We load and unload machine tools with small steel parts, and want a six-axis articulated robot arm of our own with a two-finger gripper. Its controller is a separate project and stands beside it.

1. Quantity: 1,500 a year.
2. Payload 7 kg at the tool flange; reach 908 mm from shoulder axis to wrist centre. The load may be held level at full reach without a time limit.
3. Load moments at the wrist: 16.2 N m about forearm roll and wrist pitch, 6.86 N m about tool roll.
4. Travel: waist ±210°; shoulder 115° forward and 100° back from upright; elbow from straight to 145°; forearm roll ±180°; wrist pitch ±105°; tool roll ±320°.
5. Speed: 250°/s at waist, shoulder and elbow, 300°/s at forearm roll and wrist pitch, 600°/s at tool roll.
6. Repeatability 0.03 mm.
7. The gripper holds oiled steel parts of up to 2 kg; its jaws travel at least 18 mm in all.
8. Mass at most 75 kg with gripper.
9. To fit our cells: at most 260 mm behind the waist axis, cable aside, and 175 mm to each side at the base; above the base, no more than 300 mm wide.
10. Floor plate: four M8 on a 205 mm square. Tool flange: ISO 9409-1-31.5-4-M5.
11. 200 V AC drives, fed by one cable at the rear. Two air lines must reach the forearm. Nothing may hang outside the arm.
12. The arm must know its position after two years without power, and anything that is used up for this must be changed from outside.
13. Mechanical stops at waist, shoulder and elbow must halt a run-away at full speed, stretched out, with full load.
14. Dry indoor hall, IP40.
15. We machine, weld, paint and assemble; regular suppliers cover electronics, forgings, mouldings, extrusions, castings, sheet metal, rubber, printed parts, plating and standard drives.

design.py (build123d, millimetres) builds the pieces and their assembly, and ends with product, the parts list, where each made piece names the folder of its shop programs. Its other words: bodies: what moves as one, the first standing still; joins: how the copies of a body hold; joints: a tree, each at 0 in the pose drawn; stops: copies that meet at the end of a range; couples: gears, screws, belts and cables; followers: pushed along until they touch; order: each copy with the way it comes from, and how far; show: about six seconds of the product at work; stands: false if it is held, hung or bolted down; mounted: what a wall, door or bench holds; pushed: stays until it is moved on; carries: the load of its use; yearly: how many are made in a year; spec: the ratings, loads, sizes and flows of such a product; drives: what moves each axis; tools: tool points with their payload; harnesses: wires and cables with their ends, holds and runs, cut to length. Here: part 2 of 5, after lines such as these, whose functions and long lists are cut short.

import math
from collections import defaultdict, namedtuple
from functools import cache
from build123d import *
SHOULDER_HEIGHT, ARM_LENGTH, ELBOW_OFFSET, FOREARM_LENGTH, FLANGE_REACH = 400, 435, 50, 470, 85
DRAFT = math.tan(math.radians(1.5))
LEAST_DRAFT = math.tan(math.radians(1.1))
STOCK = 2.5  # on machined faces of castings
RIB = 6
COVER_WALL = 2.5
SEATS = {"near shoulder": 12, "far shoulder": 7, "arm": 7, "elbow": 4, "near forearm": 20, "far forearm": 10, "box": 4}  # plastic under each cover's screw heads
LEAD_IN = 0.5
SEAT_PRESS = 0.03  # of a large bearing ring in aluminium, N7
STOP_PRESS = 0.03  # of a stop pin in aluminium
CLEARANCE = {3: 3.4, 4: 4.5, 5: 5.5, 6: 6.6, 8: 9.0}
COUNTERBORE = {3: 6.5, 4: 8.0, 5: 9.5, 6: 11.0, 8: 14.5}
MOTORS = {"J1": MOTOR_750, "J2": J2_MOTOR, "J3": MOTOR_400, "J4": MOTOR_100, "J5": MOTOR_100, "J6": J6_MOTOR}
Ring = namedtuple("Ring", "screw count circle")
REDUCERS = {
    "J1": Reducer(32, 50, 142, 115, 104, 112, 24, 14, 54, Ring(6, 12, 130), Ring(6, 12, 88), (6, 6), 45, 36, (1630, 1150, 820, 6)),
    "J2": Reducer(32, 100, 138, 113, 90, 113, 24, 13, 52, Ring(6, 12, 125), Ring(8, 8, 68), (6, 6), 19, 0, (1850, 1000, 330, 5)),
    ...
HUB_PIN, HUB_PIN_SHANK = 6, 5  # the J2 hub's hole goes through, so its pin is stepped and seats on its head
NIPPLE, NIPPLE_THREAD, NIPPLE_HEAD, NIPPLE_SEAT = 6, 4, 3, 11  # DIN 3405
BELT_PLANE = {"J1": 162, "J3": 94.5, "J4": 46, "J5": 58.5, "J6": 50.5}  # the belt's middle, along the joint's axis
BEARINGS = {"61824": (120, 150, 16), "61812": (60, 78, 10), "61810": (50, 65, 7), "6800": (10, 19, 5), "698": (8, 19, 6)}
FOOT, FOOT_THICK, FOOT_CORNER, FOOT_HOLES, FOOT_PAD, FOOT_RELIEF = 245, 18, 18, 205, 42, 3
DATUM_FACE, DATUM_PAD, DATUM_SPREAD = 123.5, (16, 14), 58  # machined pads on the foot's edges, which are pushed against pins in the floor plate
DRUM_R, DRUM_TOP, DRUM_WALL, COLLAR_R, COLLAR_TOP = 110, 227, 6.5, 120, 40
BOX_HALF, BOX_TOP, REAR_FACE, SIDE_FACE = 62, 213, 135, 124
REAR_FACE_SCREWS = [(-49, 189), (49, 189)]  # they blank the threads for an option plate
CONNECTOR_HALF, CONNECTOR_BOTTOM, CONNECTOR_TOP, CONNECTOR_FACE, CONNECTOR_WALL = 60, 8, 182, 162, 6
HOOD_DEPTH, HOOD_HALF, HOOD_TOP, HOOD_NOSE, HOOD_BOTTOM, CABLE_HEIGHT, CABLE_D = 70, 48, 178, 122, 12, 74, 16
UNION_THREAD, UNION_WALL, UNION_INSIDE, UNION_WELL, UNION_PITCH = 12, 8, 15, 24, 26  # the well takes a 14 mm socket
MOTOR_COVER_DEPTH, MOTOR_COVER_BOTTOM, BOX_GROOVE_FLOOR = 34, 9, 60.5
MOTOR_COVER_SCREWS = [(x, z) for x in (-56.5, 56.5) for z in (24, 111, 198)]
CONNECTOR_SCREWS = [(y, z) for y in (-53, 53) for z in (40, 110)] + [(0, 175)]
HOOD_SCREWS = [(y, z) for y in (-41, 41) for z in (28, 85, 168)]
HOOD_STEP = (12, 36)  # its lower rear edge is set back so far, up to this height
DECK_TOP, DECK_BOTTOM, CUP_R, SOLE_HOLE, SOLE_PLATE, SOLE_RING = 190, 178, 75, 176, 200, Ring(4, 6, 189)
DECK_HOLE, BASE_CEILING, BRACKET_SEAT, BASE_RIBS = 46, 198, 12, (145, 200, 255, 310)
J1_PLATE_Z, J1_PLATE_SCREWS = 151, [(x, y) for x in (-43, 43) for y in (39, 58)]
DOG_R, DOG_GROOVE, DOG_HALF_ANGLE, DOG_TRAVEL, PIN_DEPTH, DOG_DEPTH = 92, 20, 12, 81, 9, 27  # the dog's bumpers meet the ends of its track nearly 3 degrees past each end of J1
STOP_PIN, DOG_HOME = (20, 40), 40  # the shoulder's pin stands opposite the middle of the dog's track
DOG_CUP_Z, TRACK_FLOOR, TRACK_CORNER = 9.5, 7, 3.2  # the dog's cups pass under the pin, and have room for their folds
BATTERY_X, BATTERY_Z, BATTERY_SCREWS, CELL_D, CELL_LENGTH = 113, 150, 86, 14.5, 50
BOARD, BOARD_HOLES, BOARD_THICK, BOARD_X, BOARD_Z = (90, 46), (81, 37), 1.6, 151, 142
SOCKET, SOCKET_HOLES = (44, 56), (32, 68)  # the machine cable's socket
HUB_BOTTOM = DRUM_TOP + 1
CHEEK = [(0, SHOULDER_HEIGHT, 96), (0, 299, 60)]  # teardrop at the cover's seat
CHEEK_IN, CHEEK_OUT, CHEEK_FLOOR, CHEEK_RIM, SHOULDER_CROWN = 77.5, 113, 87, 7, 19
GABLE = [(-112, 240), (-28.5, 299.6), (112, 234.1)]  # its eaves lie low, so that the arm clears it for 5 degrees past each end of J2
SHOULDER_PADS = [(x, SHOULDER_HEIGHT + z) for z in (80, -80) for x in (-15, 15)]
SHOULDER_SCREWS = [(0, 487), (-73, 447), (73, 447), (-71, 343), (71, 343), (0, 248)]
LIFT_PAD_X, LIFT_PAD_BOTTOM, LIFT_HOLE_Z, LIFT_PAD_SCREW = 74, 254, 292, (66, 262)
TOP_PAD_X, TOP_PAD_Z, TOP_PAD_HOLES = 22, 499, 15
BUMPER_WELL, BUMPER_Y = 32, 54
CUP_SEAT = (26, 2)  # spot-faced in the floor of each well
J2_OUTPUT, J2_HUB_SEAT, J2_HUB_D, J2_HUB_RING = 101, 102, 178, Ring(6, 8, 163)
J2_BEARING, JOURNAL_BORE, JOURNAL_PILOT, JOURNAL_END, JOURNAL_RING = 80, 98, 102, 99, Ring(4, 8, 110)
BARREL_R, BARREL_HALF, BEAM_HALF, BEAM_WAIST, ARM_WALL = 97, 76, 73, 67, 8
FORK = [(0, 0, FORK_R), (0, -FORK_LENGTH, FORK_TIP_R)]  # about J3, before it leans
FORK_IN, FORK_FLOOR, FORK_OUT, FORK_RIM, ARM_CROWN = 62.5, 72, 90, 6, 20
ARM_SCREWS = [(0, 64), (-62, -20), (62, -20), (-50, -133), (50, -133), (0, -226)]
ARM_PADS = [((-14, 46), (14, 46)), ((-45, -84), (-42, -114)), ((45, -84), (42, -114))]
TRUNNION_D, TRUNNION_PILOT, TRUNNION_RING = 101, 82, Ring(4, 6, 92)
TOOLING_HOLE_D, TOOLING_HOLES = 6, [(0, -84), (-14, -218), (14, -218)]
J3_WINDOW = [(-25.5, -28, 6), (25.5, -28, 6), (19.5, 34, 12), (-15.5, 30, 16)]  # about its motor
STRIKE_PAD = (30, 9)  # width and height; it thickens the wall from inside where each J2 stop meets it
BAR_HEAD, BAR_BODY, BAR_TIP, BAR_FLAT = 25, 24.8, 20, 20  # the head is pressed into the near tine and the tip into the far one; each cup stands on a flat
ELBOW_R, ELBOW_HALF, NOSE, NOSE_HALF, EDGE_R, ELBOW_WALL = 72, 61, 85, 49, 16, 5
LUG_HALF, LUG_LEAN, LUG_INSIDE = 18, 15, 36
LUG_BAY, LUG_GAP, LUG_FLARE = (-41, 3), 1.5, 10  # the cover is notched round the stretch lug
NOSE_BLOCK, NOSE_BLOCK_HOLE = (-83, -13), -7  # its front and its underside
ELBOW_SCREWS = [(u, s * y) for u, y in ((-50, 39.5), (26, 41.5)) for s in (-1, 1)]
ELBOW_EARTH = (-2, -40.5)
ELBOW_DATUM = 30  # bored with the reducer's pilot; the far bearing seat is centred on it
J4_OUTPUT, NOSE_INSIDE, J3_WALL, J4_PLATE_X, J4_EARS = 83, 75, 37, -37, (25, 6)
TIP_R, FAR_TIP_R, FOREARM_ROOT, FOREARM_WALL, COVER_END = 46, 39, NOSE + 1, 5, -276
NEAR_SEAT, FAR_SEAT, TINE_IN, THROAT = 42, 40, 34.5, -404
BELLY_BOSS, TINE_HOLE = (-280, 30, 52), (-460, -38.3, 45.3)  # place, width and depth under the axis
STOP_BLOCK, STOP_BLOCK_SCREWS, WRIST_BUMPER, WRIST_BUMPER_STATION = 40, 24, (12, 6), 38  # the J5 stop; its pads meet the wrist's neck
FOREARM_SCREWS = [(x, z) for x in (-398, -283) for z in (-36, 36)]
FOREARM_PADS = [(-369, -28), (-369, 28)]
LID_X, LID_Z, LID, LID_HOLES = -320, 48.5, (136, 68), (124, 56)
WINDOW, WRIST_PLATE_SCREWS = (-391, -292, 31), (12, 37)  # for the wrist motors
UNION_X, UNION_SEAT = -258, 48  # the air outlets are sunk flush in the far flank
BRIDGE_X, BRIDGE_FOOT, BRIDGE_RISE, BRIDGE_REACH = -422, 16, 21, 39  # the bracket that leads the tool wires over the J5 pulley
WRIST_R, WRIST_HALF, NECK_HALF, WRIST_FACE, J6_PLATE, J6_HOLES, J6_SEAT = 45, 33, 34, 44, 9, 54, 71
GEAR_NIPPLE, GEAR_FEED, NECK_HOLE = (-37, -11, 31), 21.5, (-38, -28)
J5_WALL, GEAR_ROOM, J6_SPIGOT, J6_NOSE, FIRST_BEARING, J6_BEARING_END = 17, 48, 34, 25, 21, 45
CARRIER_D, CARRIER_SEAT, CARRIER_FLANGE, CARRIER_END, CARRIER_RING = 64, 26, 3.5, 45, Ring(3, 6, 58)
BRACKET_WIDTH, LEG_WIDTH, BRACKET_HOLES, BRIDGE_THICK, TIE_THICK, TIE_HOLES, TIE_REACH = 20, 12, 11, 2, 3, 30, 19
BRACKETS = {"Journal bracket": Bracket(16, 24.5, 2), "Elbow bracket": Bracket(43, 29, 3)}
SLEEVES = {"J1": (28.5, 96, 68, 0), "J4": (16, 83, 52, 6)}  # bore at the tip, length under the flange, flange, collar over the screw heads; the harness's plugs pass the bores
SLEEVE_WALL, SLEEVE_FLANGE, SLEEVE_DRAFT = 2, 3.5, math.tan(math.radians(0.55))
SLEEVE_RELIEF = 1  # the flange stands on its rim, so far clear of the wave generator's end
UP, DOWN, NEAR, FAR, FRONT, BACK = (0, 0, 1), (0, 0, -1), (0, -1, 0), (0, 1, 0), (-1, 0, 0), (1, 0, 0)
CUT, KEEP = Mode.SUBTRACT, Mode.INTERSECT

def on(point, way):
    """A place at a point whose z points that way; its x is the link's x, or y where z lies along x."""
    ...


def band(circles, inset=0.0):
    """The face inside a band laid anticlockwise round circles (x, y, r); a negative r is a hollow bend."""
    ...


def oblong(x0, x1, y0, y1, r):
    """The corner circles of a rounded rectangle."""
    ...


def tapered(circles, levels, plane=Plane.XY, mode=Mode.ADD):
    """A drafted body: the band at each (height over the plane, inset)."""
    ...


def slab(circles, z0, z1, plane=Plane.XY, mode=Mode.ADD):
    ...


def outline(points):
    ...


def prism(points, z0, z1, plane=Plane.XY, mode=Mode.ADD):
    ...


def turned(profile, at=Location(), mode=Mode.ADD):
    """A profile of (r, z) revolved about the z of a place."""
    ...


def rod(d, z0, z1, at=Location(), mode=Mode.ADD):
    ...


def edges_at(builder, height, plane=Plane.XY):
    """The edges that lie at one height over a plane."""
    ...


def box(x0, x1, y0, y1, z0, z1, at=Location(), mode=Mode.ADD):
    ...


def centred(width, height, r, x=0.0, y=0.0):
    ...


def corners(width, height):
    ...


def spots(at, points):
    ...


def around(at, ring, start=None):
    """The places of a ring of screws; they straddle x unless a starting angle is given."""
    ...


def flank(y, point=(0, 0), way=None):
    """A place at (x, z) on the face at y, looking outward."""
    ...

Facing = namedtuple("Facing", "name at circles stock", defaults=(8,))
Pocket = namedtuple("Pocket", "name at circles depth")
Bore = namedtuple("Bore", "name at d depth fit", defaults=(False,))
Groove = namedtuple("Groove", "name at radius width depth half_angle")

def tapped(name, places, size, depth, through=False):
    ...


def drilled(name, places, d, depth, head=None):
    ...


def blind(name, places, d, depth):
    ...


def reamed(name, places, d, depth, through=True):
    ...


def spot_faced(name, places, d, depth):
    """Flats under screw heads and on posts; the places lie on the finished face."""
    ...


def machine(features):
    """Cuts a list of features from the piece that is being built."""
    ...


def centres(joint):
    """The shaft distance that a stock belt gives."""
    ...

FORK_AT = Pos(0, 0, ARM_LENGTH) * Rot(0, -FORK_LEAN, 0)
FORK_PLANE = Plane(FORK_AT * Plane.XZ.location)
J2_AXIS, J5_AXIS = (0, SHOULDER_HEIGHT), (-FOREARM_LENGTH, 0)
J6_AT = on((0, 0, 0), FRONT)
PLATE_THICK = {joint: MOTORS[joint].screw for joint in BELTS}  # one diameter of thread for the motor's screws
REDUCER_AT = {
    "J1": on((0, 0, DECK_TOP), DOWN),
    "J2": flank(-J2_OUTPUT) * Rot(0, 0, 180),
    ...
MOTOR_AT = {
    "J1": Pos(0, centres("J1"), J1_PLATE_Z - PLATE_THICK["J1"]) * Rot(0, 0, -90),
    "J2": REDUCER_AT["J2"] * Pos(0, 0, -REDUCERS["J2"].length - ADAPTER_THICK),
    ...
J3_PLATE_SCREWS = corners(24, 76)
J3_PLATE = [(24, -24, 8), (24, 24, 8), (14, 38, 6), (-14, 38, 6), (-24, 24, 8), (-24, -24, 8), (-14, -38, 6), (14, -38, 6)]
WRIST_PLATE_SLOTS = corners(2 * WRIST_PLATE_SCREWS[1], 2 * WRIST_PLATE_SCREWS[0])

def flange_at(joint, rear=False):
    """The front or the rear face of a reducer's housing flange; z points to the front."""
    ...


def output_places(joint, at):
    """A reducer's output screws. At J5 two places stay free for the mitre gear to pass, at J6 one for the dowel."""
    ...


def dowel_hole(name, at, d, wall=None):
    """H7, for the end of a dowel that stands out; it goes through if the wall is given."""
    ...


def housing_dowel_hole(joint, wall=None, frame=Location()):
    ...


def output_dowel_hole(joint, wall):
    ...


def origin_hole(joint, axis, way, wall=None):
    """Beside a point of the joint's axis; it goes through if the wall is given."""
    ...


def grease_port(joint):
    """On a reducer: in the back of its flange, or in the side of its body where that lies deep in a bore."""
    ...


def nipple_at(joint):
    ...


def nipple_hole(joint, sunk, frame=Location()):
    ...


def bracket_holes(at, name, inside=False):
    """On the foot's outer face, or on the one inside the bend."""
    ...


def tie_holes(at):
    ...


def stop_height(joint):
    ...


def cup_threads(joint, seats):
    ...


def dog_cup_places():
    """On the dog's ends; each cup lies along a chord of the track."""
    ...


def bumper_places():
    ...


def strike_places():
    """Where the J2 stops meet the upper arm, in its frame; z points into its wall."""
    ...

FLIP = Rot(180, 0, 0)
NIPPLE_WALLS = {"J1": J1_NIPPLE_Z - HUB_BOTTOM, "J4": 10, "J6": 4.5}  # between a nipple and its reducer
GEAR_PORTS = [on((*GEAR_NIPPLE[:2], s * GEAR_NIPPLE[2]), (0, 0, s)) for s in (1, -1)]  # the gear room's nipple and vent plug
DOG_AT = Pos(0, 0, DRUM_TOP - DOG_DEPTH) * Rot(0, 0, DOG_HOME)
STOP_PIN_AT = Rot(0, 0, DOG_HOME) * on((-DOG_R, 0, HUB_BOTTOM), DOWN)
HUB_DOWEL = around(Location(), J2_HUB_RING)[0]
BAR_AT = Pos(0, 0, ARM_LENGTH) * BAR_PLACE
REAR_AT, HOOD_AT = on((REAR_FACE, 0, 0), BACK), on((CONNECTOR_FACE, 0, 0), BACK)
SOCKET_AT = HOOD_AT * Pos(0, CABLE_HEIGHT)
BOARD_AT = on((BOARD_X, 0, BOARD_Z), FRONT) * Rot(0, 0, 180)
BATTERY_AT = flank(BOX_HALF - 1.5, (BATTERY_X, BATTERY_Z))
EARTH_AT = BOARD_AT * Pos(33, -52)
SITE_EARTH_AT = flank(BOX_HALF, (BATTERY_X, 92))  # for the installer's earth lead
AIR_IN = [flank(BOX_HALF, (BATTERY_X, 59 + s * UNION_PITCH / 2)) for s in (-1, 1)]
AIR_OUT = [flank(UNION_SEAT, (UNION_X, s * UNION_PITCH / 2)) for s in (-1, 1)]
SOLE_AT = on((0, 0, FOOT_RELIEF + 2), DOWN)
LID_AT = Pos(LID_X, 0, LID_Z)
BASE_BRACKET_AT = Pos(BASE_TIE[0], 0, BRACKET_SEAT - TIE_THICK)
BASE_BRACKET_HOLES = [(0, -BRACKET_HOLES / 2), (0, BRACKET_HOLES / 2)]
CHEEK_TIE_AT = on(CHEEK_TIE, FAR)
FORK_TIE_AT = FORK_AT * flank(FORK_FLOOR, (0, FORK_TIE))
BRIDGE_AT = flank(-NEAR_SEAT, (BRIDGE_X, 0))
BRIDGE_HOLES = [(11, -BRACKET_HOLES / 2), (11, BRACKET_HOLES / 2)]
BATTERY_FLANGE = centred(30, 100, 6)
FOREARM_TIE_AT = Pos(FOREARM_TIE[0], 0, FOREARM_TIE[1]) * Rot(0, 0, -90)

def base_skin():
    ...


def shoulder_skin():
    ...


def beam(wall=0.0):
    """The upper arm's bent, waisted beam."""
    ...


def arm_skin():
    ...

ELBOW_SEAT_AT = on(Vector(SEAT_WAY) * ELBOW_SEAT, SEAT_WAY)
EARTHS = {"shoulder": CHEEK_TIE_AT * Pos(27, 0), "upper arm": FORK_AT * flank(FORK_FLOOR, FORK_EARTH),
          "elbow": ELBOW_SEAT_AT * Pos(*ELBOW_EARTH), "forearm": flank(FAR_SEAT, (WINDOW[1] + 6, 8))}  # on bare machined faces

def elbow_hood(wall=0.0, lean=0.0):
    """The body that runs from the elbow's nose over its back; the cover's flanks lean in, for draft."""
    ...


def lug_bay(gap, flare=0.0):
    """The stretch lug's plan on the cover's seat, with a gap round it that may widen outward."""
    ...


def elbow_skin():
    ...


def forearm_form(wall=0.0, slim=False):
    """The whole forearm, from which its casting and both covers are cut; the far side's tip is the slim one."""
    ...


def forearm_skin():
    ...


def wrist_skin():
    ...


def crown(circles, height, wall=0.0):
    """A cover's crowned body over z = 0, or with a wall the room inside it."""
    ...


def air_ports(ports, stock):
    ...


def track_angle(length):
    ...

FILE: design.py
def dog_track():
    """The groove, and a pocket that squares each of its ends to the bumper that meets it."""
    top, depth, r = DOG_AT * Pos(0, 0, DOG_DEPTH - PIN_DEPTH), DOG_DEPTH - PIN_DEPTH, TRACK_CORNER
    features = [Groove("stop dog track", top, DOG_R, DOG_GROOVE, depth, DOG_TRAVEL + DOG_HALF_ANGLE + track_angle(stop_height("J1") - DOG_GROOVE / 2 - 0.5))]
    half, bow = DOG_GROOVE / 2 + 0.2 - r, lambda back: back * (stop_height("J1") - back) / 2 / DOG_R
    for s, seat in zip((-1, 1), dog_cup_places()):
        wall = Rot(0, 0, s * DOG_TRAVEL) * seat * Pos(0, 0, stop_height("J1"))
        plan = [(wall * Pos(x + bow(back), 0, -back)).position for x, back in ((half, 3 * r), (half, r), (-half, r), (-half, 3 * r))]
        features.append(Pocket("track end", top, [(p.X, p.Y, r) for p in plan[::s]], depth))
    return features


@cache
def base_room():
    inside, under_track = DRUM_R - DRUM_WALL, DRUM_TOP - DOG_DEPTH - TRACK_FLOOR
    with BuildPart() as room:
        turned([(0, -5), (SOLE_HOLE / 2, -5), (SOLE_HOLE / 2, 17), (inside + 3.5, 30), (inside + 0.5, under_track, 4), (CUP_R + 9, under_track, 4), (CUP_R + 9, DECK_BOTTOM - 2, 6), (DECK_HOLE / 2, DECK_BOTTOM - 2),
                (DECK_HOLE / 2, DECK_TOP + 5), (CUP_R - STOCK, DECK_TOP + 5), (CUP_R - STOCK, DRUM_TOP + 5), (0, DRUM_TOP + 5)], Rot(0, 0, 225))
        slab(oblong(-54, 54, 31, BASE_CEILING + 1, 6), 86, REAR_FACE - 9, Plane.YZ)
        slab(oblong(-46, 46, 33, 168, 8), 80, REAR_FACE + 8, Plane.YZ)
        slab(oblong(-51, 51, 20, 174, 4), -60, -100, Plane.XZ)
        slab(oblong(-51, 51, 20, BASE_CEILING + 1, 4), -86, -SIDE_FACE - 8, Plane.XZ)
        turned([(CUP_R, under_track), (DRUM_R, under_track, 4), (DRUM_R, BOX_TOP), (CUP_R, BOX_TOP)], Rot(0, 0, 225), CUT)  # the track's floor runs on over both boxes
        for s in (-1, 1):
            tapered([(x, y, 6) for x, y in J1_PLATE_SCREWS if x * s > 0], [(J1_PLATE_Z - 2, 0), (DECK_BOTTOM + 6, -0.7)], mode=CUT)
        slab(oblong(-112, -70, -13, 13, 4), 10, 24, mode=CUT)
        for angle in BASE_RIBS:
            prism([(98, 20), (108, 20), (108, 206), (80, 206), (80, DECK_BOTTOM + 2), (62, DECK_BOTTOM + 2), (88, 140)], -RIB / 2, RIB / 2, Plane.XZ.rotated((0, 0, angle)), CUT)
    return room.part


@cache
def base_features():
    sole, top, r = on((0, 0, 0), DOWN), Pos(0, 0, DRUM_TOP), REDUCERS["J1"]
    gap, under = FOOT - 2 * FOOT_PAD, on((0, 0, DECK_BOTTOM), DOWN)
    posts = [on((x, y, J1_PLATE_Z), DOWN) for x, y in J1_PLATE_SCREWS]
    return [
        Facing("sole", sole, centred(330, 330, 30)),
        Facing("relief along", sole * Pos(0, 0, -FOOT_RELIEF), centred(350, gap, 26), FOOT_RELIEF),
        Facing("relief across", sole * Pos(0, 0, -FOOT_RELIEF), centred(gap, 350, 26), FOOT_RELIEF),
        Bore("bottom plate recess", SOLE_AT * Pos(0, 0, 2), SOLE_PLATE + 1, 2),
        *[Pocket(f"{name} datum pads", Rot(0, 0, turn) * sole, oblong(-DATUM_FACE - 26, -DATUM_FACE, -85, 85, 11), DATUM_PAD[1] + 0.5) for name, turn in (("front", 0), ("side", 90))],
        Facing("bracket seat", on((0, 0, BRACKET_SEAT), DOWN), oblong(-85, -55, -20, 20, 6), 2.5),
        spot_faced("motor plate seats", posts, 24, 2),
        spot_faced("reducer screws", around(under, r.inner), 12, 2),
        tapped("bottom plate", around(SOLE_AT, SOLE_RING), 4, 8),
        tapped("bracket", spots(BASE_BRACKET_AT * Pos(0, 0, TIE_THICK) * FLIP, BASE_BRACKET_HOLES), 3, 8),
        tapped("motor plate", posts, 5, 13),
        drilled("floor bolts", spots(sole, corners(FOOT_HOLES, FOOT_HOLES)), 9, FOOT_THICK),
        Facing("top", top, [(0, 0, 140)]),
        Bore("reducer cup", top, 2 * CUP_R, DRUM_TOP - DECK_TOP - 2.5),
        Bore("reducer pilot", Pos(0, 0, DECK_TOP + 2.5), r.output_d, 2.5, True),
        Bore("shaft way", Pos(0, 0, DECK_TOP), 52, DECK_TOP - DECK_BOTTOM + 2.5),
        Groove("stop pin track", top, DOG_R, DOG_GROOVE + 1, PIN_DEPTH, 180),
        *dog_track(),
        output_dowel_hole("J1", DECK_TOP - DECK_BOTTOM + 2),
        origin_hole("J1", (0, 0, DRUM_TOP - PIN_DEPTH), UP),
        drilled("reducer", around(Pos(0, 0, DECK_TOP), r.inner), CLEARANCE[6], DECK_TOP - DECK_BOTTOM),
        Facing("rear face", REAR_AT, oblong(-100, 100, -35, 250, 26)),
        tapped("connector box", spots(REAR_AT, CONNECTOR_SCREWS), 4, 9, True),
        tapped("option plate", spots(REAR_AT, REAR_FACE_SCREWS), 4, 9, True),
        Facing("side face", flank(SIDE_FACE), oblong(-100, 100, -250, 35, 26)),
        Facing("battery face", BATTERY_AT, oblong(-16, 45, -51, 51, 6), 5),
        Pocket("battery window", BATTERY_AT, centred(21, 65, 5.5), 9),
        *air_ports(AIR_IN, 4),
        spot_faced("earth seat", [SITE_EARTH_AT], 12, 3),
        tapped("earth", [SITE_EARTH_AT], 4, 8, True),
        tapped("motor cover", [flank(SIDE_FACE, p) for p in MOTOR_COVER_SCREWS], 4, 10),
        tapped("battery cover", spots(BATTERY_AT, [(0, -BATTERY_SCREWS / 2), (0, BATTERY_SCREWS / 2)]), 4, 6.5, True),
    ]


@cache
def shoulder_room():
    with BuildPart() as pockets:
        for s in (-1, 1):
            tapered(CHEEK, [(s * CHEEK_FLOOR, CHEEK_RIM + 0.7), (s * (CHEEK_OUT + 5), CHEEK_RIM)], Plane.XZ)
        rod(186, 0, 50, flank(-CHEEK_IN, J2_AXIS), CUT)
        rod(186, 0, J2_BEARING + BEARINGS["61824"][2] - CHEEK_IN, flank(CHEEK_IN, J2_AXIS), CUT)
        for point in SHOULDER_SCREWS:
            rod(15, 0, 50, flank(CHEEK_IN, point), CUT)
        slab(oblong(-21, 33, -6, 6, 5), -25, 2, Plane(CHEEK_TIE_AT), CUT)
    with BuildPart() as room:
        rod(150, HUB_BOTTOM + 19, 300)
        rod(28, -40, 20, nipple_at("J1"), CUT)
        for at in bumper_places():
            rod(BUMPER_WELL + 10, -14, stop_height("J2"), at, CUT)
        slab(oblong(-46, 16, 256, 284, 6), -40, -CHEEK_FLOOR - 2, Plane.XZ)  # cable way to the far cheek
        prism([(-112, 200), *[(x, z - 7) for x, z in GABLE], (112, 200)], -120, 120, Plane.XZ, KEEP)
        rod(REDUCERS["J1"].rear_d - 2 * STOCK, HUB_BOTTOM - 6, HUB_BOTTOM + 20)
        add(pockets.part)
        for y, d in ((-CHEEK_IN, 145), (CHEEK_IN, 137)):
            rod(d, -STOCK - 1, CHEEK_OUT + 5 - CHEEK_IN, flank(y, J2_AXIS))
    return room.part

@cache
def shoulder_features():
    sole, (_, seat, width) = on((0, 0, HUB_BOTTOM), DOWN), BEARINGS["61824"]
    lifting = [(s, y) for s in (-1, 1) for y in (-1, 1)]
    return [
        Facing("sole", sole, [(0, 0, 140)]),
        Bore("reducer pilot", sole, REDUCERS["J1"].rear_d, 20, True),
        tapped("reducer", around(flange_at("J1", True), REDUCERS["J1"].outer), 6, 13),
        housing_dowel_hole("J1"),
        Bore("stop pin", STOP_PIN_AT, STOP_PIN[0] - STOP_PRESS, STOP_PIN[1] - PIN_DEPTH, True),
        origin_hole("J1", (0, 0, HUB_BOTTOM), DOWN, 35),
        blind("J1 grease way", [REDUCER_AT["J1"] * grease_port("J1") * FLIP], 8, NIPPLE_WALLS["J1"] - 8),
        tapped("J1 nipple", [nipple_at("J1")], NIPPLE, 8, True),
        *[Facing(f"{name} inner face", flank(s * CHEEK_IN, J2_AXIS) * FLIP, [(0, 0, BARREL_R + 2)], STOCK + 0.5) for name, s in (("near", -1), ("far", 1))],
        Facing("near cover seat", flank(-CHEEK_OUT, (0, 368)), centred(260, 320, 30)),
        Bore("hub recess", flank(-CHEEK_OUT, J2_AXIS), J2_HUB_D + 1, CHEEK_OUT - J2_HUB_SEAT),
        Bore("hub pilot", flank(-J2_HUB_SEAT, J2_AXIS), seat, J2_HUB_SEAT - CHEEK_IN + STOCK + 0.5, True),
        tapped("hub", around(flank(-J2_HUB_SEAT, J2_AXIS), J2_HUB_RING, 0), 6, 14),
        dowel_hole("hub dowel", flank(-J2_HUB_SEAT, J2_AXIS) * HUB_DOWEL, HUB_PIN),
        tapped("lifting pad screw", [flank(2 - CHEEK_OUT, LIFT_PAD_SCREW)], 5, 13),
        Facing("far cover seat", flank(CHEEK_OUT, (0, 368)), centred(260, 320, 30)),
        Facing("tie plate seat", CHEEK_TIE_AT, oblong(-33, 45, -18, 18, 11), 2.5),
        Bore("bearing seat", flank(J2_BEARING + width, J2_AXIS), seat - SEAT_PRESS, width, True),
        Bore("bearing shoulder", flank(J2_BEARING, J2_AXIS), seat - 8, J2_BEARING - CHEEK_IN + STOCK + 0.5),
        origin_hole("J2", (0, J2_BEARING + width, SHOULDER_HEIGHT), FAR, J2_BEARING + width - CHEEK_IN),
        tapped("cover", [flank(CHEEK_OUT, p) for p in SHOULDER_SCREWS], 4, 11),
        tapped("tie plate", tie_holes(CHEEK_TIE_AT), 3, 8),
        tapped("earth", [EARTHS["shoulder"]], 4, 9),
        tapped("origin jig", [Pos(s * TOP_PAD_HOLES, -93, TOP_PAD_Z) for s in (-1, 1)], 4, 6),
        *[spot_faced("crush cup", [at], *CUP_SEAT) for at in bumper_places()],
        cup_threads("J2", bumper_places()),
        tapped("lifting jigs", [on((s * (LIFT_PAD_X + 0.2), y * 90, LIFT_HOLE_Z), (s, 0, 0)) for s, y in lifting], 8, 14),
        tapped("transport plate", [on((s * (LIFT_PAD_X - 0.2), y * 103, LIFT_HOLE_Z), (s, 0, 0)) for s, y in lifting], 4, 8),
    ]


@cache
def arm_room():
    with BuildPart() as pockets:
        for s in (-1, 1):
            tapered(FORK, [(s * (FORK_FLOOR + 2), FORK_RIM + 0.5), (s * (FORK_OUT + 5), FORK_RIM)], FORK_PLANE)
        for x, z in ARM_SCREWS:
            slab([(x, z, 6.5)], -100, 100, FORK_PLANE, CUT)
        for y, d in ((-FORK_IN, REDUCERS["J3"].body_d), (FORK_IN, TRUNNION_PILOT)):
            rod(d - 2 * STOCK, -STOCK - 1, 15, FORK_AT * flank(y))
        slab([(x, z - centres("J3"), r) for x, z, r in J3_WINDOW], -80, 80, FORK_PLANE)  # for the J3 motor and the harness
    with BuildPart() as ribs:
        box(-110, 110, -RIB / 2, RIB / 2, -110, 205)
        slab([(0, 0, 76), (28, 232, 48)], -RIB, RIB, Plane.XZ, CUT)
    with BuildPart() as room:
        add(beam(ARM_WALL))
        add(ribs.part, mode=CUT)
        for at in strike_places():
            wall = at * Pos(0, 0, ARM_WALL)
            tapered([(0, y, STRIKE_PAD[0] / 2) for y in (4, 20)], [(-2, -2 * STRIKE_PAD[1]), (STRIKE_PAD[1], 0)], Plane(wall), CUT)
        rod(150, 0, 30, flank(-45), CUT)
        rod(REDUCERS["J2"].rear_d - 2 * STOCK, 0, 42, flank(-40))
        rod(JOURNAL_BORE - 2 * STOCK, 0, 42, flank(40))
        slab(oblong(-13, 13, 30, 68, 5), -40, -68, Plane.XZ)  # lets the harness past the motor's brake
        add(pockets.part)
    return room.part


@cache
def arm_features():
    j2, j3 = REDUCERS["J2"], REDUCERS["J3"]
    seat, wall = J2_OUTPUT - j2.front - j2.flange, FORK_FLOOR - FORK_IN
    return [
        Facing("near barrel face", flank(-BARREL_HALF), [(0, 0, 125)]),
        Facing("near cover seat", FORK_AT * flank(-FORK_OUT, (0, -80)), centred(210, 370, 30)),
        Bore("J2 reducer recess", flank(-BARREL_HALF), j2.flange_d + 2, BARREL_HALF - seat),
        Bore("J2 reducer pilot", flank(-seat), j2.rear_d, seat - 44.5, True),
        tapped("J2 reducer", around(flange_at("J2", True), j2.outer), 6, 13.5),
        Bore("J3 reducer seat", FORK_AT * flank(-FORK_FLOOR - 2), j3.flange_d + 2, 2),
        Bore("J3 reducer pilot", FORK_AT * flank(-FORK_FLOOR), j3.body_d, wall + STOCK + 0.5, True),
        Pocket("motor plate seat", MOTOR_AT["J3"] * Pos(0, 0, 2), [(x * 1.1, y, r + 1) for x, y, r in J3_PLATE], 2),
        tapped("J3 reducer", around(FORK_AT * flank(-FORK_FLOOR), j3.outer), 5, wall, True),
        tapped("motor plate", spots(MOTOR_AT["J3"], J3_PLATE_SCREWS), 4, 12, True),
        tapped("near cover", [FORK_AT * flank(-FORK_OUT, p) for p in ARM_SCREWS], 4, 11),
        Facing("far barrel face", flank(BARREL_HALF), [(0, 0, 125)], 20),
        Facing("far cover seat", FORK_AT * flank(FORK_OUT, (0, -80)), centred(210, 370, 30)),
        Bore("journal pilot", flank(BARREL_HALF), JOURNAL_PILOT, 4, True),
        Bore("harness way", flank(BARREL_HALF - 4), JOURNAL_BORE, 15),
        tapped("journal", around(flank(BARREL_HALF), JOURNAL_RING), 4, 8.5),
        Bore("trunnion seat", FORK_AT * flank(FORK_FLOOR + 2), TRUNNION_D + 2, 2),
        Bore("trunnion pilot", FORK_AT * flank(FORK_FLOOR), TRUNNION_PILOT, wall + STOCK + 0.5, True),
        Pocket("tie plate seat", FORK_TIE_AT * Pos(0, 0, 2), oblong(-23, 23, -8, 18, 6), 2),
        tapped("trunnion", around(FORK_AT * flank(FORK_FLOOR), TRUNNION_RING, 0), 4, wall, True),
        tapped("tie plate", tie_holes(FORK_TIE_AT), 3, 6),
        tapped("far cover", [FORK_AT * flank(FORK_OUT, p) for p in ARM_SCREWS], 4, 11),
        reamed("tooling holes", [FORK_AT * flank(s * (FORK_FLOOR + 2), p) for s in (-1, 1) for p in TOOLING_HOLES], TOOLING_HOLE_D, 16),
        *[Facing(f"{name} inner face", FORK_AT * flank(s * FORK_IN) * FLIP, [(0, 0, ELBOW_R + 0.5)], STOCK + 0.5) for name, s in (("near", -1), ("far", 1))],
        housing_dowel_hole("J2"),
        housing_dowel_hole("J3", wall),
        origin_hole("J2", (0, BARREL_HALF, 0), FAR),
        origin_hole("J3", (0, FORK_FLOOR + 2, ARM_LENGTH), FAR, wall + 2),
        reamed("stop bar", [BAR_AT * flank(-FORK_FLOOR - 2)], BAR_HEAD - STOP_PRESS, wall + 2),
        reamed("stop bar", [BAR_AT * flank(FORK_IN) * FLIP], BAR_TIP - STOP_PRESS, wall + 2),  # in line, through the head's seat
        Pocket("earth seat", EARTHS["upper arm"] * Pos(0, 0, 2), oblong(-7, 7, -7, 26, 6), 2),
        tapped("earth", [EARTHS["upper arm"]], 4, wall, True),
    ]


@cache
def elbow_room():
    with BuildPart() as room:
        add(elbow_hood(ELBOW_WALL))
        box(-200, 2 - NOSE_INSIDE, -60, 60, -90, 120, mode=CUT)
        box(-150, 150, -60, 60, STOCK + 2, 60, ELBOW_SEAT_AT, CUT)
        slab(oblong(-69, 47.5, -42, 42, 16), -9, STOCK + 3, Plane(ELBOW_SEAT_AT))
        rod(98, 0, 20, flank(2 - J3_WALL), CUT)
        for s in (-1, 1):
            slab(oblong(J4_PLATE_X - 9, J4_PLATE_X + 2, J4_EARS[1] - 6, J4_EARS[1] + 6, 1), s * 20, s * 50, Plane.XZ, CUT)  # posts for the motor plate
        for u, y in (*ELBOW_SCREWS, ELBOW_EARTH):
            slab([(u, y, 6.5), (u, y * 1.3, 6.5)], -15, 10, Plane(ELBOW_SEAT_AT), CUT)
        slab(lug_bay(LUG_GAP + COVER_WALL, LUG_FLARE), -12, 10, Plane(ELBOW_SEAT_AT), CUT)
        rod(65, 0, 30, flank(38))
        turned([(0, 30), (13, 30), (13, 50), (41, 50), (41.5, ELBOW_HALF + 5), (0, ELBOW_HALF + 5)], on((0, 0, 0), NEAR))
        rod(29, NOSE_INSIDE - 5, NOSE + 6, on((0, 0, ELBOW_OFFSET), FRONT))
    return room.part


@cache
def elbow_features():
    j3, j4, (_, seat, width) = REDUCERS["J3"], REDUCERS["J4"], BEARINGS["61812"]
    face, nose = FORK_FLOOR - j3.front, on((-NOSE, 0, ELBOW_OFFSET), FRONT)
    posts = on((J4_PLATE_X, 0, J4_EARS[1]), BACK)
    return [
        Facing("near face", flank(-ELBOW_HALF), [(0, 0, 100)]),
        Bore("J3 reducer recess", flank(-ELBOW_HALF), j3.body_d + 2, ELBOW_HALF - face - 2.5),
        Bore("J3 reducer pilot", flank(-face - 2.5), j3.output_d, 2.5, True),
        Bore("datum bore", flank(-face), ELBOW_DATUM, face - J3_WALL + 2.5, True),
        drilled("J3 reducer", around(flank(-face), j3.inner), CLEARANCE[6], face - J3_WALL + 2),
        output_dowel_hole("J3", face - J3_WALL + 2),
        Facing("far face", flank(ELBOW_HALF), [(0, 0, 125)]),
        Bore("bearing seat", flank(ELBOW_HALF), seat - SEAT_PRESS, width, True),
        Bore("bearing shoulder", flank(ELBOW_HALF - width), seat - 6, 7.5),
        origin_hole("J3", (0, ELBOW_HALF, 0), FAR),
        Bore("J3 screw face", flank(2 - J3_WALL, way=FAR), 63, 2),
        drilled("key way to the pulley", [flank(ELBOW_HALF, (-BELT_PLANE["J4"], ELBOW_OFFSET))], 4, 18),
        Facing("nose", nose, centred(160, 128, 26)),
        blind("nose block", [on((NOSE_BLOCK[0], 0, NOSE_BLOCK_HOLE), FRONT)], CLEARANCE[4], 4),
        Bore("J4 reducer pilot", nose, j4.output_d, NOSE - J4_OUTPUT, True),
        Bore("shaft way", nose * Pos(0, 0, J4_OUTPUT - NOSE), 34, J4_OUTPUT - NOSE_INSIDE + 2.5),
        drilled("J4 reducer", around(nose * Pos(0, 0, J4_OUTPUT - NOSE), j4.inner), CLEARANCE[4], J4_OUTPUT - NOSE_INSIDE + 2),
        output_dowel_hole("J4", J4_OUTPUT - NOSE_INSIDE + 2),
        origin_hole("J4", (-NOSE, 0, ELBOW_OFFSET), FRONT, NOSE - NOSE_INSIDE + 2),
        spot_faced("J4 screw seats", around(on((-NOSE_INSIDE, 0, ELBOW_OFFSET), BACK), j4.inner), 17, 2),
        Facing("motor plate seats", posts, centred(66, 26, 10.5), 2.5),
        tapped("motor plate", spots(posts, [(-J4_EARS[0], 0), (J4_EARS[0], 0)]), 4, 9, True),
        *[Facing("cover seat", ELBOW_SEAT_AT, oblong(u0, u1, -NOSE_HALF - 1, y, 5.5), STOCK + 0.5)
          for u0, u1, y in ((-95, 95, LUG_INSIDE - 0.5), (-95, LUG_BAY[0] - 0.5, NOSE_HALF + 1), (LUG_BAY[1] + 0.5, 95, NOSE_HALF + 1))],
        tapped("cover", spots(ELBOW_SEAT_AT, ELBOW_SCREWS), 4, 9.5),
        tapped("earth", [EARTHS["elbow"]], 4, 9.5),
    ]


@cache
def forearm_room():
    root = J4_OUTPUT + REDUCERS["J4"].length + 4
    with BuildPart() as room:
        add(forearm_form(FOREARM_WALL))
        half = [(THROAT + 11, 33), (COVER_END + 5, 33), (COVER_END + 7, 70), (-root, 70)]
        prism([*half, *[(x, -y) for x, y in half[::-1]]], -60, 60, mode=KEEP)
        slab(oblong(UNION_X - 24, UNION_X + 17, -30, 30, 14), -UNION_WALL, 20, Plane(flank(UNION_SEAT)), CUT)
        for at in tie_holes(FOREARM_TIE_AT):
            tapered([(0, 0, 5)], [(2, 0.5), (-10, -1)], Plane(at), CUT)
        slab(oblong(WINDOW[0], WINDOW[1], -WINDOW[2] + 7, WINDOW[2], 4), -FAR_SEAT - 5, NEAR_SEAT + 5, Plane.XZ)
        slab(centred(LID[0] - 30, LID[1] - 24, 6, LID_X), 35, LID_Z + 5)
        turned([(0, FOREARM_ROOT - 6), (42, FOREARM_ROOT - 6), (42, root - 18.5), (32.5, root - 18.5), (32.5, root + 2), (0, root + 2)], J6_AT)
    return room.part


@cache
def forearm_features():
    j4, j5, root = REDUCERS["J4"], REDUCERS["J5"], on((-FOREARM_ROOT, 0, 0), BACK)
    seats = oblong(-550, COVER_END, -80, 80, 11)
    return [
        Facing("near cover seat", flank(-NEAR_SEAT), seats, 30),
        Bore("J5 reducer pilot", flank(-NEAR_SEAT, J5_AXIS), j5.body_d, NEAR_SEAT - TINE_IN + 0.5, True),
        tapped("J5 reducer", around(flank(-NEAR_SEAT, J5_AXIS), j5.outer), 4, NEAR_SEAT - TINE_IN, True),
        housing_dowel_hole("J5", NEAR_SEAT - TINE_IN),
        tapped("J5 plate", spots(MOTOR_AT["J5"], WRIST_PLATE_SLOTS), 3, 9, True),
        tapped("near cover", [flank(-NEAR_SEAT, p) for p in FOREARM_SCREWS], 3, 6),
        tapped("bridge", spots(BRIDGE_AT, BRIDGE_HOLES), 3, NEAR_SEAT - TINE_IN, True),
        Facing("far cover seat", flank(FAR_SEAT), seats, 30),
        Bore("bearing seat", flank(FAR_SEAT, J5_AXIS), BEARINGS["61810"][1], FAR_SEAT - TINE_IN + 0.5, True),
        tapped("J6 plate", spots(MOTOR_AT["J6"], WRIST_PLATE_SLOTS), 3, 7, True),
        tapped("far cover", [flank(FAR_SEAT, p) for p in FOREARM_SCREWS], 3, 9),
        origin_hole("J5", (-FOREARM_LENGTH, FAR_SEAT, 0), FAR, FAR_SEAT - TINE_IN),
        tapped("earth", [EARTHS["forearm"]], 4, 7, True),
        *air_ports(AIR_OUT, 10),
        Facing("lid seat", LID_AT, centred(LID[0] + 40, LID[1] + 40, 11)),
        tapped("lid", spots(LID_AT, corners(*LID_HOLES)), 4, 8, True),
        spot_faced("tie plate seats", tie_holes(FOREARM_TIE_AT), 12, 2),
        tapped("tie plate", tie_holes(FOREARM_TIE_AT), 3, 6),
        *[Pocket("fork", on((0, 0, s * NOSE_HALF), (0, 0, s)), oblong(-540, THROAT, -TINE_IN, TINE_IN, 8.1), NOSE_HALF + 0.5) for s in (-1, 1)],
        tapped("stop block", [on((THROAT, s * STOP_BLOCK_SCREWS / 2, 0), FRONT) for s in (-1, 1)], 4, 11, True),
        blind("tine hole", [Pos(*TINE_HOLE)], 3, 3),
        *nipple_hole("J4", 5),
        Facing("root", root, centred(160, 160, 26)),
        Bore("J4 reducer recess", root, j4.flange_d + 1.5, J4_OUTPUT + j4.front + j4.flange - FOREARM_ROOT),
        Bore("J4 reducer pilot", flange_at("J4", True), j4.rear_d, 16.5, True),
        tapped("J4 reducer", around(flange_at("J4", True), j4.outer), 4, 10),
        housing_dowel_hole("J4"),
        origin_hole("J4", (-FOREARM_ROOT, 0, 0), BACK),
    ]


@cache
def wrist_room():
    with BuildPart() as room:
        turned([(0, 2 - J5_WALL), (GEAR_ROOM / 2 - 4, 2 - J5_WALL, 2), (GEAR_ROOM / 2 - 2, WRIST_HALF + 4), (0, WRIST_HALF + 4)], on((0, 0, 0), FAR))
    return room.part


@cache
def wrist_features():
    j5, front = REDUCERS["J5"], J6_AT * Pos(0, 0, WRIST_FACE)
    face = NEAR_SEAT - j5.front
    return [
        Facing("near face", flank(-WRIST_HALF), [(0, 0, 90)]),
        Bore("J5 reducer recess", flank(-WRIST_HALF), j5.body_d + 2, WRIST_HALF - face - 2.5),
        Bore("J5 reducer pilot", flank(-face - 2.5), j5.output_d, 2.5, True),
        drilled("J5 reducer", output_places("J5", flank(-face)), CLEARANCE[4], face - J5_WALL),
        reamed("sleeve", [flank(-face)], 10, face - J5_WALL + 2),
        output_dowel_hole("J5", face - J5_WALL),
        blind("neck hole", [flank(-WRIST_HALF, NECK_HOLE)], CLEARANCE[4], 1.5),
        Facing("far face", flank(WRIST_HALF), [(0, 0, 90)]),
        Bore("carrier pilot", flank(WRIST_HALF), CARRIER_D, WRIST_HALF - CARRIER_SEAT, True),
        Bore("gear room", flank(CARRIER_SEAT), GEAR_ROOM, CARRIER_SEAT + J5_WALL),
        tapped("carrier", around(flank(CARRIER_SEAT), CARRIER_RING), 3, 8),
        origin_hole("J5", (0, WRIST_HALF, 0), FAR),
        Facing("front face", front, centred(130, 130, 26)),
        Bore("J6 pilot", front, J6_SPIGOT, WRIST_FACE - 16, True),
        tapped("J6 housing", spots(front, corners(J6_HOLES, J6_HOLES)), 4, 10.5),
        blind("grease ways", [on((-WRIST_FACE, GEAR_NIPPLE[1], s * GEAR_FEED), FRONT) for s in (-1, 1)], 5, 37),
        Pocket("stop face", on((0, 0, -WRIST_R), DOWN), oblong(-70, -10, -STOP_BLOCK / 2 - 2, STOP_BLOCK / 2 + 2, 6.5), WRIST_R - NECK_HALF),
        spot_faced("nipple seat", GEAR_PORTS[:1], NIPPLE_SEAT, NECK_HALF - GEAR_NIPPLE[2]),
        spot_faced("vent seat", GEAR_PORTS[1:], NIPPLE_SEAT, NECK_HALF - GEAR_NIPPLE[2]),
        *[tapped(name, [at], NIPPLE, 7) for name, at in zip(("nipple", "vent"), GEAR_PORTS)],
    ]


def casting(skin, room, features):
    with BuildPart() as piece:
        add(skin)
        add(room, mode=CUT)
        machine(features)
    return piece.part


def make_base():
    return casting(base_skin(), base_room(), base_features())


def make_shoulder():
    return casting(shoulder_skin(), shoulder_room(), shoulder_features())


def make_upper_arm():
    return casting(arm_skin(), arm_room(), arm_features())


def make_elbow():
    return casting(elbow_skin(), elbow_room(), elbow_features())


def make_forearm():
    return casting(forearm_skin(), forearm_room(), forearm_features())


def make_wrist_housing():
    return casting(wrist_skin(), wrist_room(), wrist_features())


@cache
def connector_box_skin():
    rim, depth = oblong(-CONNECTOR_HALF, CONNECTOR_HALF, CONNECTOR_BOTTOM, CONNECTOR_TOP, 7), CONNECTOR_FACE - REAR_FACE
    with BuildPart() as hollow:
        tapered(rim, [(-3, 4), (depth - CONNECTOR_WALL, 5)], Plane(REAR_AT))
        for y, z in CONNECTOR_SCREWS:
            tapered([(y, z, 6.5)], [(-4, 0), (depth, -1.2)], Plane(REAR_AT), CUT)
        for y, z in corners(*BOARD_HOLES):
            tapered([(y, z, 3.6)], [(1.5, 0), (-8, -0.4)], Plane(BOARD_AT), CUT)
        tapered([(0, 0, 5)], [(1.5, 0), (-8, -0.4)], Plane(EARTH_AT), CUT)
    with BuildPart() as skin:
        tapered(rim, [(-2, 0.3), (depth - CONNECTOR_WALL, -0.2), (depth + 2, 0.3)], Plane(REAR_AT))
        add(hollow.part, mode=CUT)
    return skin.part


@cache
def connector_box_features():
    return [
        Facing("rim", REAR_AT * FLIP, oblong(-90, 90, -215, 25, 26)),
        Facing("board posts", BOARD_AT, centred(BOARD_HOLES[0] + 12, BOARD_HOLES[1] + 12, 5.5), 2),
        spot_faced("earth post", [EARTH_AT], 12, 1.5),
        tapped("earth", [EARTH_AT], 4, CONNECTOR_FACE - BOARD_X, True),
        tapped("board", spots(BOARD_AT, corners(*BOARD_HOLES)), 3, 7.5),
        Facing("hood face", HOOD_AT, oblong(-90, 90, -25, 215, 26)),
        Pocket("socket window", SOCKET_AT, centred(SOCKET[0] + 0.4, SOCKET[1] + 0.4, 5.5), CONNECTOR_WALL + 0.5),
        drilled("base", spots(HOOD_AT, CONNECTOR_SCREWS), CLEARANCE[4], CONNECTOR_FACE - REAR_FACE, (COUNTERBORE[4], 5)),
        tapped("socket", spots(SOCKET_AT, corners(*SOCKET_HOLES)), 3, CONNECTOR_WALL, True),
        tapped("hood", spots(HOOD_AT, HOOD_SCREWS), 4, CONNECTOR_WALL, True),
    ]


def make_connector_box():
    with BuildPart() as piece:
        add(connector_box_skin())
        machine(connector_box_features())
    return piece.part


# ================================================================ moulded covers: each stands on z = 0, as (outer body, room inside)
def cover_form(body, inside, screws, size, seat, pads=(), grooves=False):
    """Adds the pads, and for each screw a boss and a well that ends at the seat's height; grooves are wells open to the side."""
    well, hole = COUNTERBORE[size] / 2, CLEARANCE[size] / 2
    with BuildPart() as outer:
        add(body)
        for points, r, top in pads:
            tapered([(x, y, r) for x, y in points], [(top - 7, -1.5), (top, 0)])
            for x, y in points:
                if (x, y) not in screws:
                    tapered([(x, y, 1.6)], [(top - 2, 0.1), (top + 1, 0)], mode=CUT)
        for x, y in screws:
            tapered([(x, y, well), *[(x + math.copysign(15, x), y, well)] * grooves], [(seat, 0), (seat + 80, -80 * LEAST_DRAFT)], mode=CUT)
    with BuildPart() as room:
        add(inside)
        for x, y in screws:
            tapered([(x, y, well + 1.8), *[(x + math.copysign(15, x), y, well + 1.8)] * grooves], [(-2, 0), (90, -92 * LEAST_DRAFT)], mode=CUT)
            tapered([(x, y, hole)], [(-1, -(seat + 1) * LEAST_DRAFT), (seat, 0)])
    return outer.part, room.part


def moulding(form):
    with BuildPart() as piece:
        add(form[0])
        add(form[1], mode=CUT)
    return piece.part


def shoulder_cover_form(near):
    r = 6 if near else 4
    pads = [(SHOULDER_PADS[:2], r, SHOULDER_CROWN - 2), *[([p], r, SHOULDER_CROWN + 1.2) for p in SHOULDER_PADS[2:]]]
    return cover_form(crown(CHEEK, SHOULDER_CROWN), crown(CHEEK, SHOULDER_CROWN, COVER_WALL), SHOULDER_PADS if near else SHOULDER_SCREWS, 4, SEATS["near shoulder" if near else "far shoulder"], pads)


def arm_cover_form():
    return cover_form(crown(FORK, ARM_CROWN), crown(FORK, ARM_CROWN, COVER_WALL), ARM_SCREWS, 4, SEATS["arm"], [(p, 4, ARM_CROWN - drop) for p, drop in zip(ARM_PADS, (0, 1.5, 1.5))])


def elbow_cover_form():
    caps = []
    for wall in (0, COVER_WALL):
        with BuildPart() as cap:
            add(ELBOW_SEAT_AT.inverse() * elbow_hood(wall, LEAST_DRAFT))
            box(-150, 150, -80, 80, -bool(wall), 60, mode=KEEP)
            tapered(lug_bay(LUG_GAP + wall, LUG_FLARE), [(-2, 0), (30, -32 * DRAFT)], mode=CUT)
        caps.append(cap.part)
    return cover_form(*caps, ELBOW_SCREWS, 4, SEATS["elbow"])


FOREARM_TIP_SCREW = (-FOREARM_LENGTH - REDUCERS["J5"].outer.circle / 2, 0)

def forearm_cover_form(near):
    caps = []
    for wall in (0, COVER_WALL):
        with BuildPart() as cap:
            add(flank(-NEAR_SEAT if near else FAR_SEAT).inverse() * forearm_form(wall, not near))
            prism([(-540, -bool(wall)), (COVER_END - 0.4 - wall, -bool(wall)), (COVER_END - 1.4 - wall, 45), (-540, 45)], -60, 60, Plane.XZ, KEEP)
        caps.append(cap.part)
    if not near:
        return cover_form(*caps, FOREARM_SCREWS, 3, SEATS["far forearm"], [([p], 3.5, 20.5) for p in FOREARM_PADS])
    outer, inside = cover_form(*caps, [*FOREARM_SCREWS, FOREARM_TIP_SCREW], 3, SEATS["near forearm"], [([p], 3.5, 29.5) for p in FOREARM_PADS])
    with BuildPart() as room:
        add(inside)
        tapered([(*J5_AXIS, REDUCERS["J5"].flange_d / 2 + 1.5)], [(-1, -0.2), (REDUCERS["J5"].flange, 0)])  # the tip's boss stands on the reducer's flange
    return outer, room.part


def tapered_box(rim, top, depth, wall, edge):
    """A box that narrows from one rounded rectangle (x0, x1, y0, y1) to another, or with a wall the room inside it."""
    slopes = [(b - a) / depth for a, b in zip(rim, top)]
    sizes = lambda z: [a + k * z + s * wall * math.hypot(1, k) for a, k, s in zip(rim, slopes, (1, -1, 1, -1))]
    with BuildPart() as body:
        loft([Plane.XY.offset(z) * outline([(x0, y0), (x1, y0), (x1, y1), (x0, y1)]) for z in (-bool(wall), depth - wall) for x0, x1, y0, y1 in [sizes(z)]], ruled=True)
        fillet([e for e in body.edges() if e.center().Z > 1], edge - wall)
    return body.part


def motor_cover_form():
    rim = (-BOX_HALF, BOX_HALF, MOTOR_COVER_BOTTOM, BOX_TOP)
    top = (12 - BOX_HALF, BOX_HALF - 12, MOTOR_COVER_BOTTOM + 6, BOX_TOP - 3)
    return cover_form(*(tapered_box(rim, top, MOTOR_COVER_DEPTH, wall, 6) for wall in (0, COVER_WALL)), MOTOR_COVER_SCREWS, 4, SEATS["box"], grooves=True)


def hood_form():
    rim, top = (-HOOD_HALF, HOOD_HALF, HOOD_BOTTOM, HOOD_TOP), (4 - HOOD_HALF, HOOD_HALF - 4, HOOD_BOTTOM + 3, HOOD_NOSE)
    shells, (back, height) = [], HOOD_STEP
    for wall in (0, COVER_WALL):
        with BuildPart() as shell:
            add(tapered_box(rim, top, HOOD_DEPTH, wall, 5))
            tapered(oblong(-60, 60, 0, height + wall, 2), [(HOOD_DEPTH - back - wall, 0), (HOOD_DEPTH + 1 - wall, -1)], mode=CUT)
        shells.append(shell.part)
    body, room = cover_form(*shells, HOOD_SCREWS, 4, SEATS["box"], grooves=True)
    with BuildPart() as outer:
        add(body)
        rod(CABLE_D + 5, HOOD_DEPTH - COVER_WALL, HOOD_DEPTH + 1, Pos(0, CABLE_HEIGHT), CUT)
    return outer.part, room


CELL_PLACES = [(0, (k - 1.5) * (CELL_D + 0.1)) for k in range(4)]
PULL_TAB = (17, 30, 14)  # place, width, and height beside the battery cover


def battery_holder_form():
    pocket, depth = centred(CELL_D + 0.3, 4 * CELL_D + 0.6, 4), CELL_LENGTH + 0.3
    with BuildPart() as outer:
        tapered(BATTERY_FLANGE, [(0, 0), (2, 0.05)])
        tapered(pocket, [(1, -2.7), (depth + 2, -2)])
        box(12, PULL_TAB[0], -PULL_TAB[1] / 2 + 1, PULL_TAB[1] / 2 - 1, 0, 2)
        tapered(centred(2.4, PULL_TAB[1], 1, PULL_TAB[0]), [(-PULL_TAB[2], 0.25), (0, 0), (2, 0.05)])
        for at in spots(Location(), [(0, -BATTERY_SCREWS / 2), (0, BATTERY_SCREWS / 2)]):
            rod(CLEARANCE[4], -1, 3, at, CUT)
        for at in spots(Pos(0, 0, depth), CELL_PLACES):
            rod(9, 0, 3, at, CUT)  # for the cell's lead and plug
    with BuildPart() as room:
        tapered(pocket, [(-1, -0.7), (depth, 0)])
    return outer.part, room.part


def sleeve_holes(joint, at):
    return around(at, Ring(3, 4, SLEEVES[joint][2] - 9))


def sleeve_form(joint):
    bore, length, flange, collar = SLEEVES[joint]
    top, web, relief = SLEEVE_FLANGE + length, SLEEVE_FLANGE - SLEEVE_RELIEF, journal(REDUCERS[joint]) + SLEEVE_RELIEF
    tip, mouth = bore / 2, bore / 2 + (top + collar) * SLEEVE_DRAFT
    rim = [(mouth + SLEEVE_FLANGE, -collar), (mouth + SLEEVE_FLANGE + collar * DRAFT, 0)] if collar else []
    with BuildPart() as outer:
        turned([(0, -collar), *rim, (flange / 2, 0), (flange / 2 - SLEEVE_FLANGE * DRAFT, SLEEVE_FLANGE), (relief + SLEEVE_RELIEF, SLEEVE_FLANGE), (relief, web),
                (mouth + SLEEVE_WALL, web, LEAD_IN), (tip + SLEEVE_WALL, top, LEAD_IN), (tip + 1, top), (tip, top - 2), (0, top - 2)])
    with BuildPart() as room:
        turned([(0, -collar - 1), (mouth + 4, -collar - 1), (mouth + 4, -collar), (mouth, -collar), (tip, top - 2), (0, top - 2)])
        fillet(min(edges_at(room, -collar), key=lambda edge: edge.length if edge.is_closed else math.inf), 3)
        for at in sleeve_holes(joint, Location()):
            tapered([(0, 0, CLEARANCE[3] / 2)], [(-1, -(SLEEVE_FLANGE + 1) * LEAST_DRAFT), (SLEEVE_FLANGE, 0)], Plane(at))
    return outer.part, room.part


def make_j1_sleeve():
    return moulding(sleeve_form("J1"))


def make_j4_sleeve():
    return moulding(sleeve_form("J4"))


def make_near_shoulder_cover():
    return moulding(shoulder_cover_form(near=True))


def make_far_shoulder_cover():
    return moulding(shoulder_cover_form(near=False))


def make_arm_cover():
    return moulding(arm_cover_form())


def make_elbow_cover():
    return moulding(elbow_cover_form())


def make_near_forearm_cover():
    return moulding(forearm_cover_form(near=True))


def make_far_forearm_cover():
    return moulding(forearm_cover_form(near=False))


def make_motor_cover():
    return moulding(motor_cover_form())


def make_hood():
    return moulding(hood_form())


def make_battery_holder():
    return moulding(battery_holder_form())


# ================================================================ sheet pieces
def sheet(shape, thick, holes=(), slots=(), threads=()):
    """A flat piece with holes (points, diameter), adjusting slots along x (points, width), and tapped holes."""
    with BuildPart() as piece:
        with BuildSketch():
            add(shape)
            for points, d in holes:
                with Locations(*points):
                    Circle(d / 2, mode=CUT)
            for points, width in slots:
                with Locations(*points):
                    SlotCenterToCenter(4, width, mode=CUT)
        extrude(amount=thick)
        machine(threads)
    return piece.part


def make_bottom_plate():
    return sheet(band([(0, 0, SOLE_PLATE / 2)]), 2, [([at.position for at in around(Location(), SOLE_RING)], CLEARANCE[4])])


def make_battery_cover():
    return sheet(band(BATTERY_FLANGE), 2, [([(0, -BATTERY_SCREWS / 2), (0, BATTERY_SCREWS / 2)], CLEARANCE[4])])


def make_forearm_lid():
    return sheet(band(centred(*LID, 6)), 2, [(corners(*LID_HOLES), CLEARANCE[4])])


def motor_screws(motor, at=Location()):
    return around(at, Ring(motor.screw, 4 if motor.square > 40 else 2, motor.circle), 45)


def plate_threads(joint):
    motor, top = MOTORS[joint], Pos(0, 0, PLATE_THICK[joint])
    threads = [tapped("motor", motor_screws(motor, top * Rot(0, 0, 90)), motor.screw, PLATE_THICK[joint], True)]
    if joint == "J4":
        threads.append(tapped("bracket", spots(top, [(J4_EAR_REACH, s * BRACKET_HOLES / 2) for s in (-1, 1)]), 3, PLATE_THICK[joint], True))
    return threads


def motor_plate(joint, circles, slots, screw):
    """The slots run along the belt, so that sliding the plate tensions it."""
    return sheet(band(circles), PLATE_THICK[joint], [([(0, 0)], MOTORS[joint].pilot + 0.3)], [(slots, CLEARANCE[screw])], plate_threads(joint))


J4_EAR_REACH = J4_EARS[1] - ELBOW_OFFSET + centres("J4")


def make_j1_motor_plate():
    return motor_plate("J1", [(-34, -34, 7), (47, -43, 6.5), (73, -43, 6.5), (73, 43, 6.5), (47, 43, 6.5), (-34, 34, 7)], [(centres("J1") - y, x) for x, y in J1_PLATE_SCREWS], 5)


def make_j3_motor_plate():
    return motor_plate("J3", J3_PLATE, J3_PLATE_SCREWS, 4)


def make_j4_motor_plate():
    ears = [(J4_EAR_REACH + x, s * J4_EARS[0], 5.5) for x, s in ((-2, -1), (2, -1), (2, 1), (-2, 1))]
    return motor_plate("J4", [(-16, -16, 5.5), *ears, (-16, 16, 5.5)], [(J4_EAR_REACH, s * J4_EARS[0]) for s in (-1, 1)], 4)


def make_wrist_motor_plate():
    return motor_plate("J5", centred(43, 83, 4), [(y, x) for x, y in WRIST_PLATE_SLOTS], 3)


def bent_strip(points, thick, width):
    """A strip along y = 0 whose middle line runs through points (x, z), bent at a radius of one thickness."""
    with BuildSketch(Plane.XZ) as section:
        with BuildLine():
            FilletPolyline(*points, radius=1.5 * thick)
        trace(line_width=thick)
    return extrude(section.sketch, width / 2, both=True)


def bracket_plan(foot):
    """Half the outline of a bracket's foot, as (x, half width)."""
    return [(foot, BRACKET_WIDTH / 2), (foot - 9, BRACKET_WIDTH / 2), (foot - 11, LEG_WIDTH / 2)]


TIP_PLAN = [(12, LEG_WIDTH / 2), (12, 4), (4, 4), (4, LEG_WIDTH / 2), (0, LEG_WIDTH / 2)]  # a leg's end, as (distance from the tip, half width); the cable tie goes round its neck


def mirrored(half):
    return [*half, *[(u, -v) for u, v in half[::-1]]]


def bracket(name):
    foot, leg, thick = BRACKETS[name]
    middle = thick / 2
    with BuildPart() as piece:
        bent_strip([(foot, middle), (middle, middle), (middle, leg)], thick, BRACKET_WIDTH + 2)
        prism(mirrored([*bracket_plan(foot), (-1, LEG_WIDTH / 2)]), -1, leg + 1, mode=KEEP)
        edge = [(y, leg - back) for back, y in TIP_PLAN]
        for s in (-1, 1):
            prism([(s * y, z) for y, z in (*edge, (BRACKET_WIDTH, leg), (BRACKET_WIDTH, edge[0][1]))], -1, thick + 1, Plane.YZ, CUT)
        machine([drilled("screws", bracket_holes(Location(), name, inside=True), CLEARANCE[3], thick)])
    return piece.part


def make_journal_bracket():
    return bracket("Journal bracket")


def make_elbow_bracket():
    return bracket("Elbow bracket")


def make_wire_bridge():
    middle = BRIDGE_THICK / 2
    with BuildPart() as piece:
        bent_strip([(BRIDGE_FOOT, middle), (middle, middle), (middle, BRIDGE_RISE + middle), (-BRIDGE_REACH, BRIDGE_RISE + middle)], BRIDGE_THICK, BRACKET_WIDTH + 2)
        neck = [(20 - BRIDGE_REACH, 6), (20 - BRIDGE_REACH, 3), (14 - BRIDGE_REACH, 3), (14 - BRIDGE_REACH, 6)]
        prism(mirrored([*bracket_plan(BRIDGE_FOOT), *neck, (-BRIDGE_REACH - 1, 6)]), -1, BRIDGE_RISE + 3, mode=KEEP)
        machine([drilled("screws", spots(Pos(0, 0, BRIDGE_THICK), BRIDGE_HOLES), CLEARANCE[3], BRIDGE_THICK)])
    return piece.part


TIE_STEM = [(4, TIE_REACH + 4), (7, TIE_REACH + 4), (7, TIE_REACH + 8), (-7, TIE_REACH + 8), (-7, TIE_REACH + 4), (-4, TIE_REACH + 4)]  # its head keeps the cable tie on


def tie_sheet(points, holes):
    with BuildSketch() as shape:
        add(outline(points))
        fillet(shape.vertices(), 1.2)
    return sheet(shape.sketch, TIE_THICK, [(holes, CLEARANCE[3])])


def make_tie_plate():
    return tie_sheet([(20, -5), (20, 5), (4, 5), *TIE_STEM, (-4, 5), (-20, 5), (-20, -5)], [at.position for at in tie_holes(Location())])
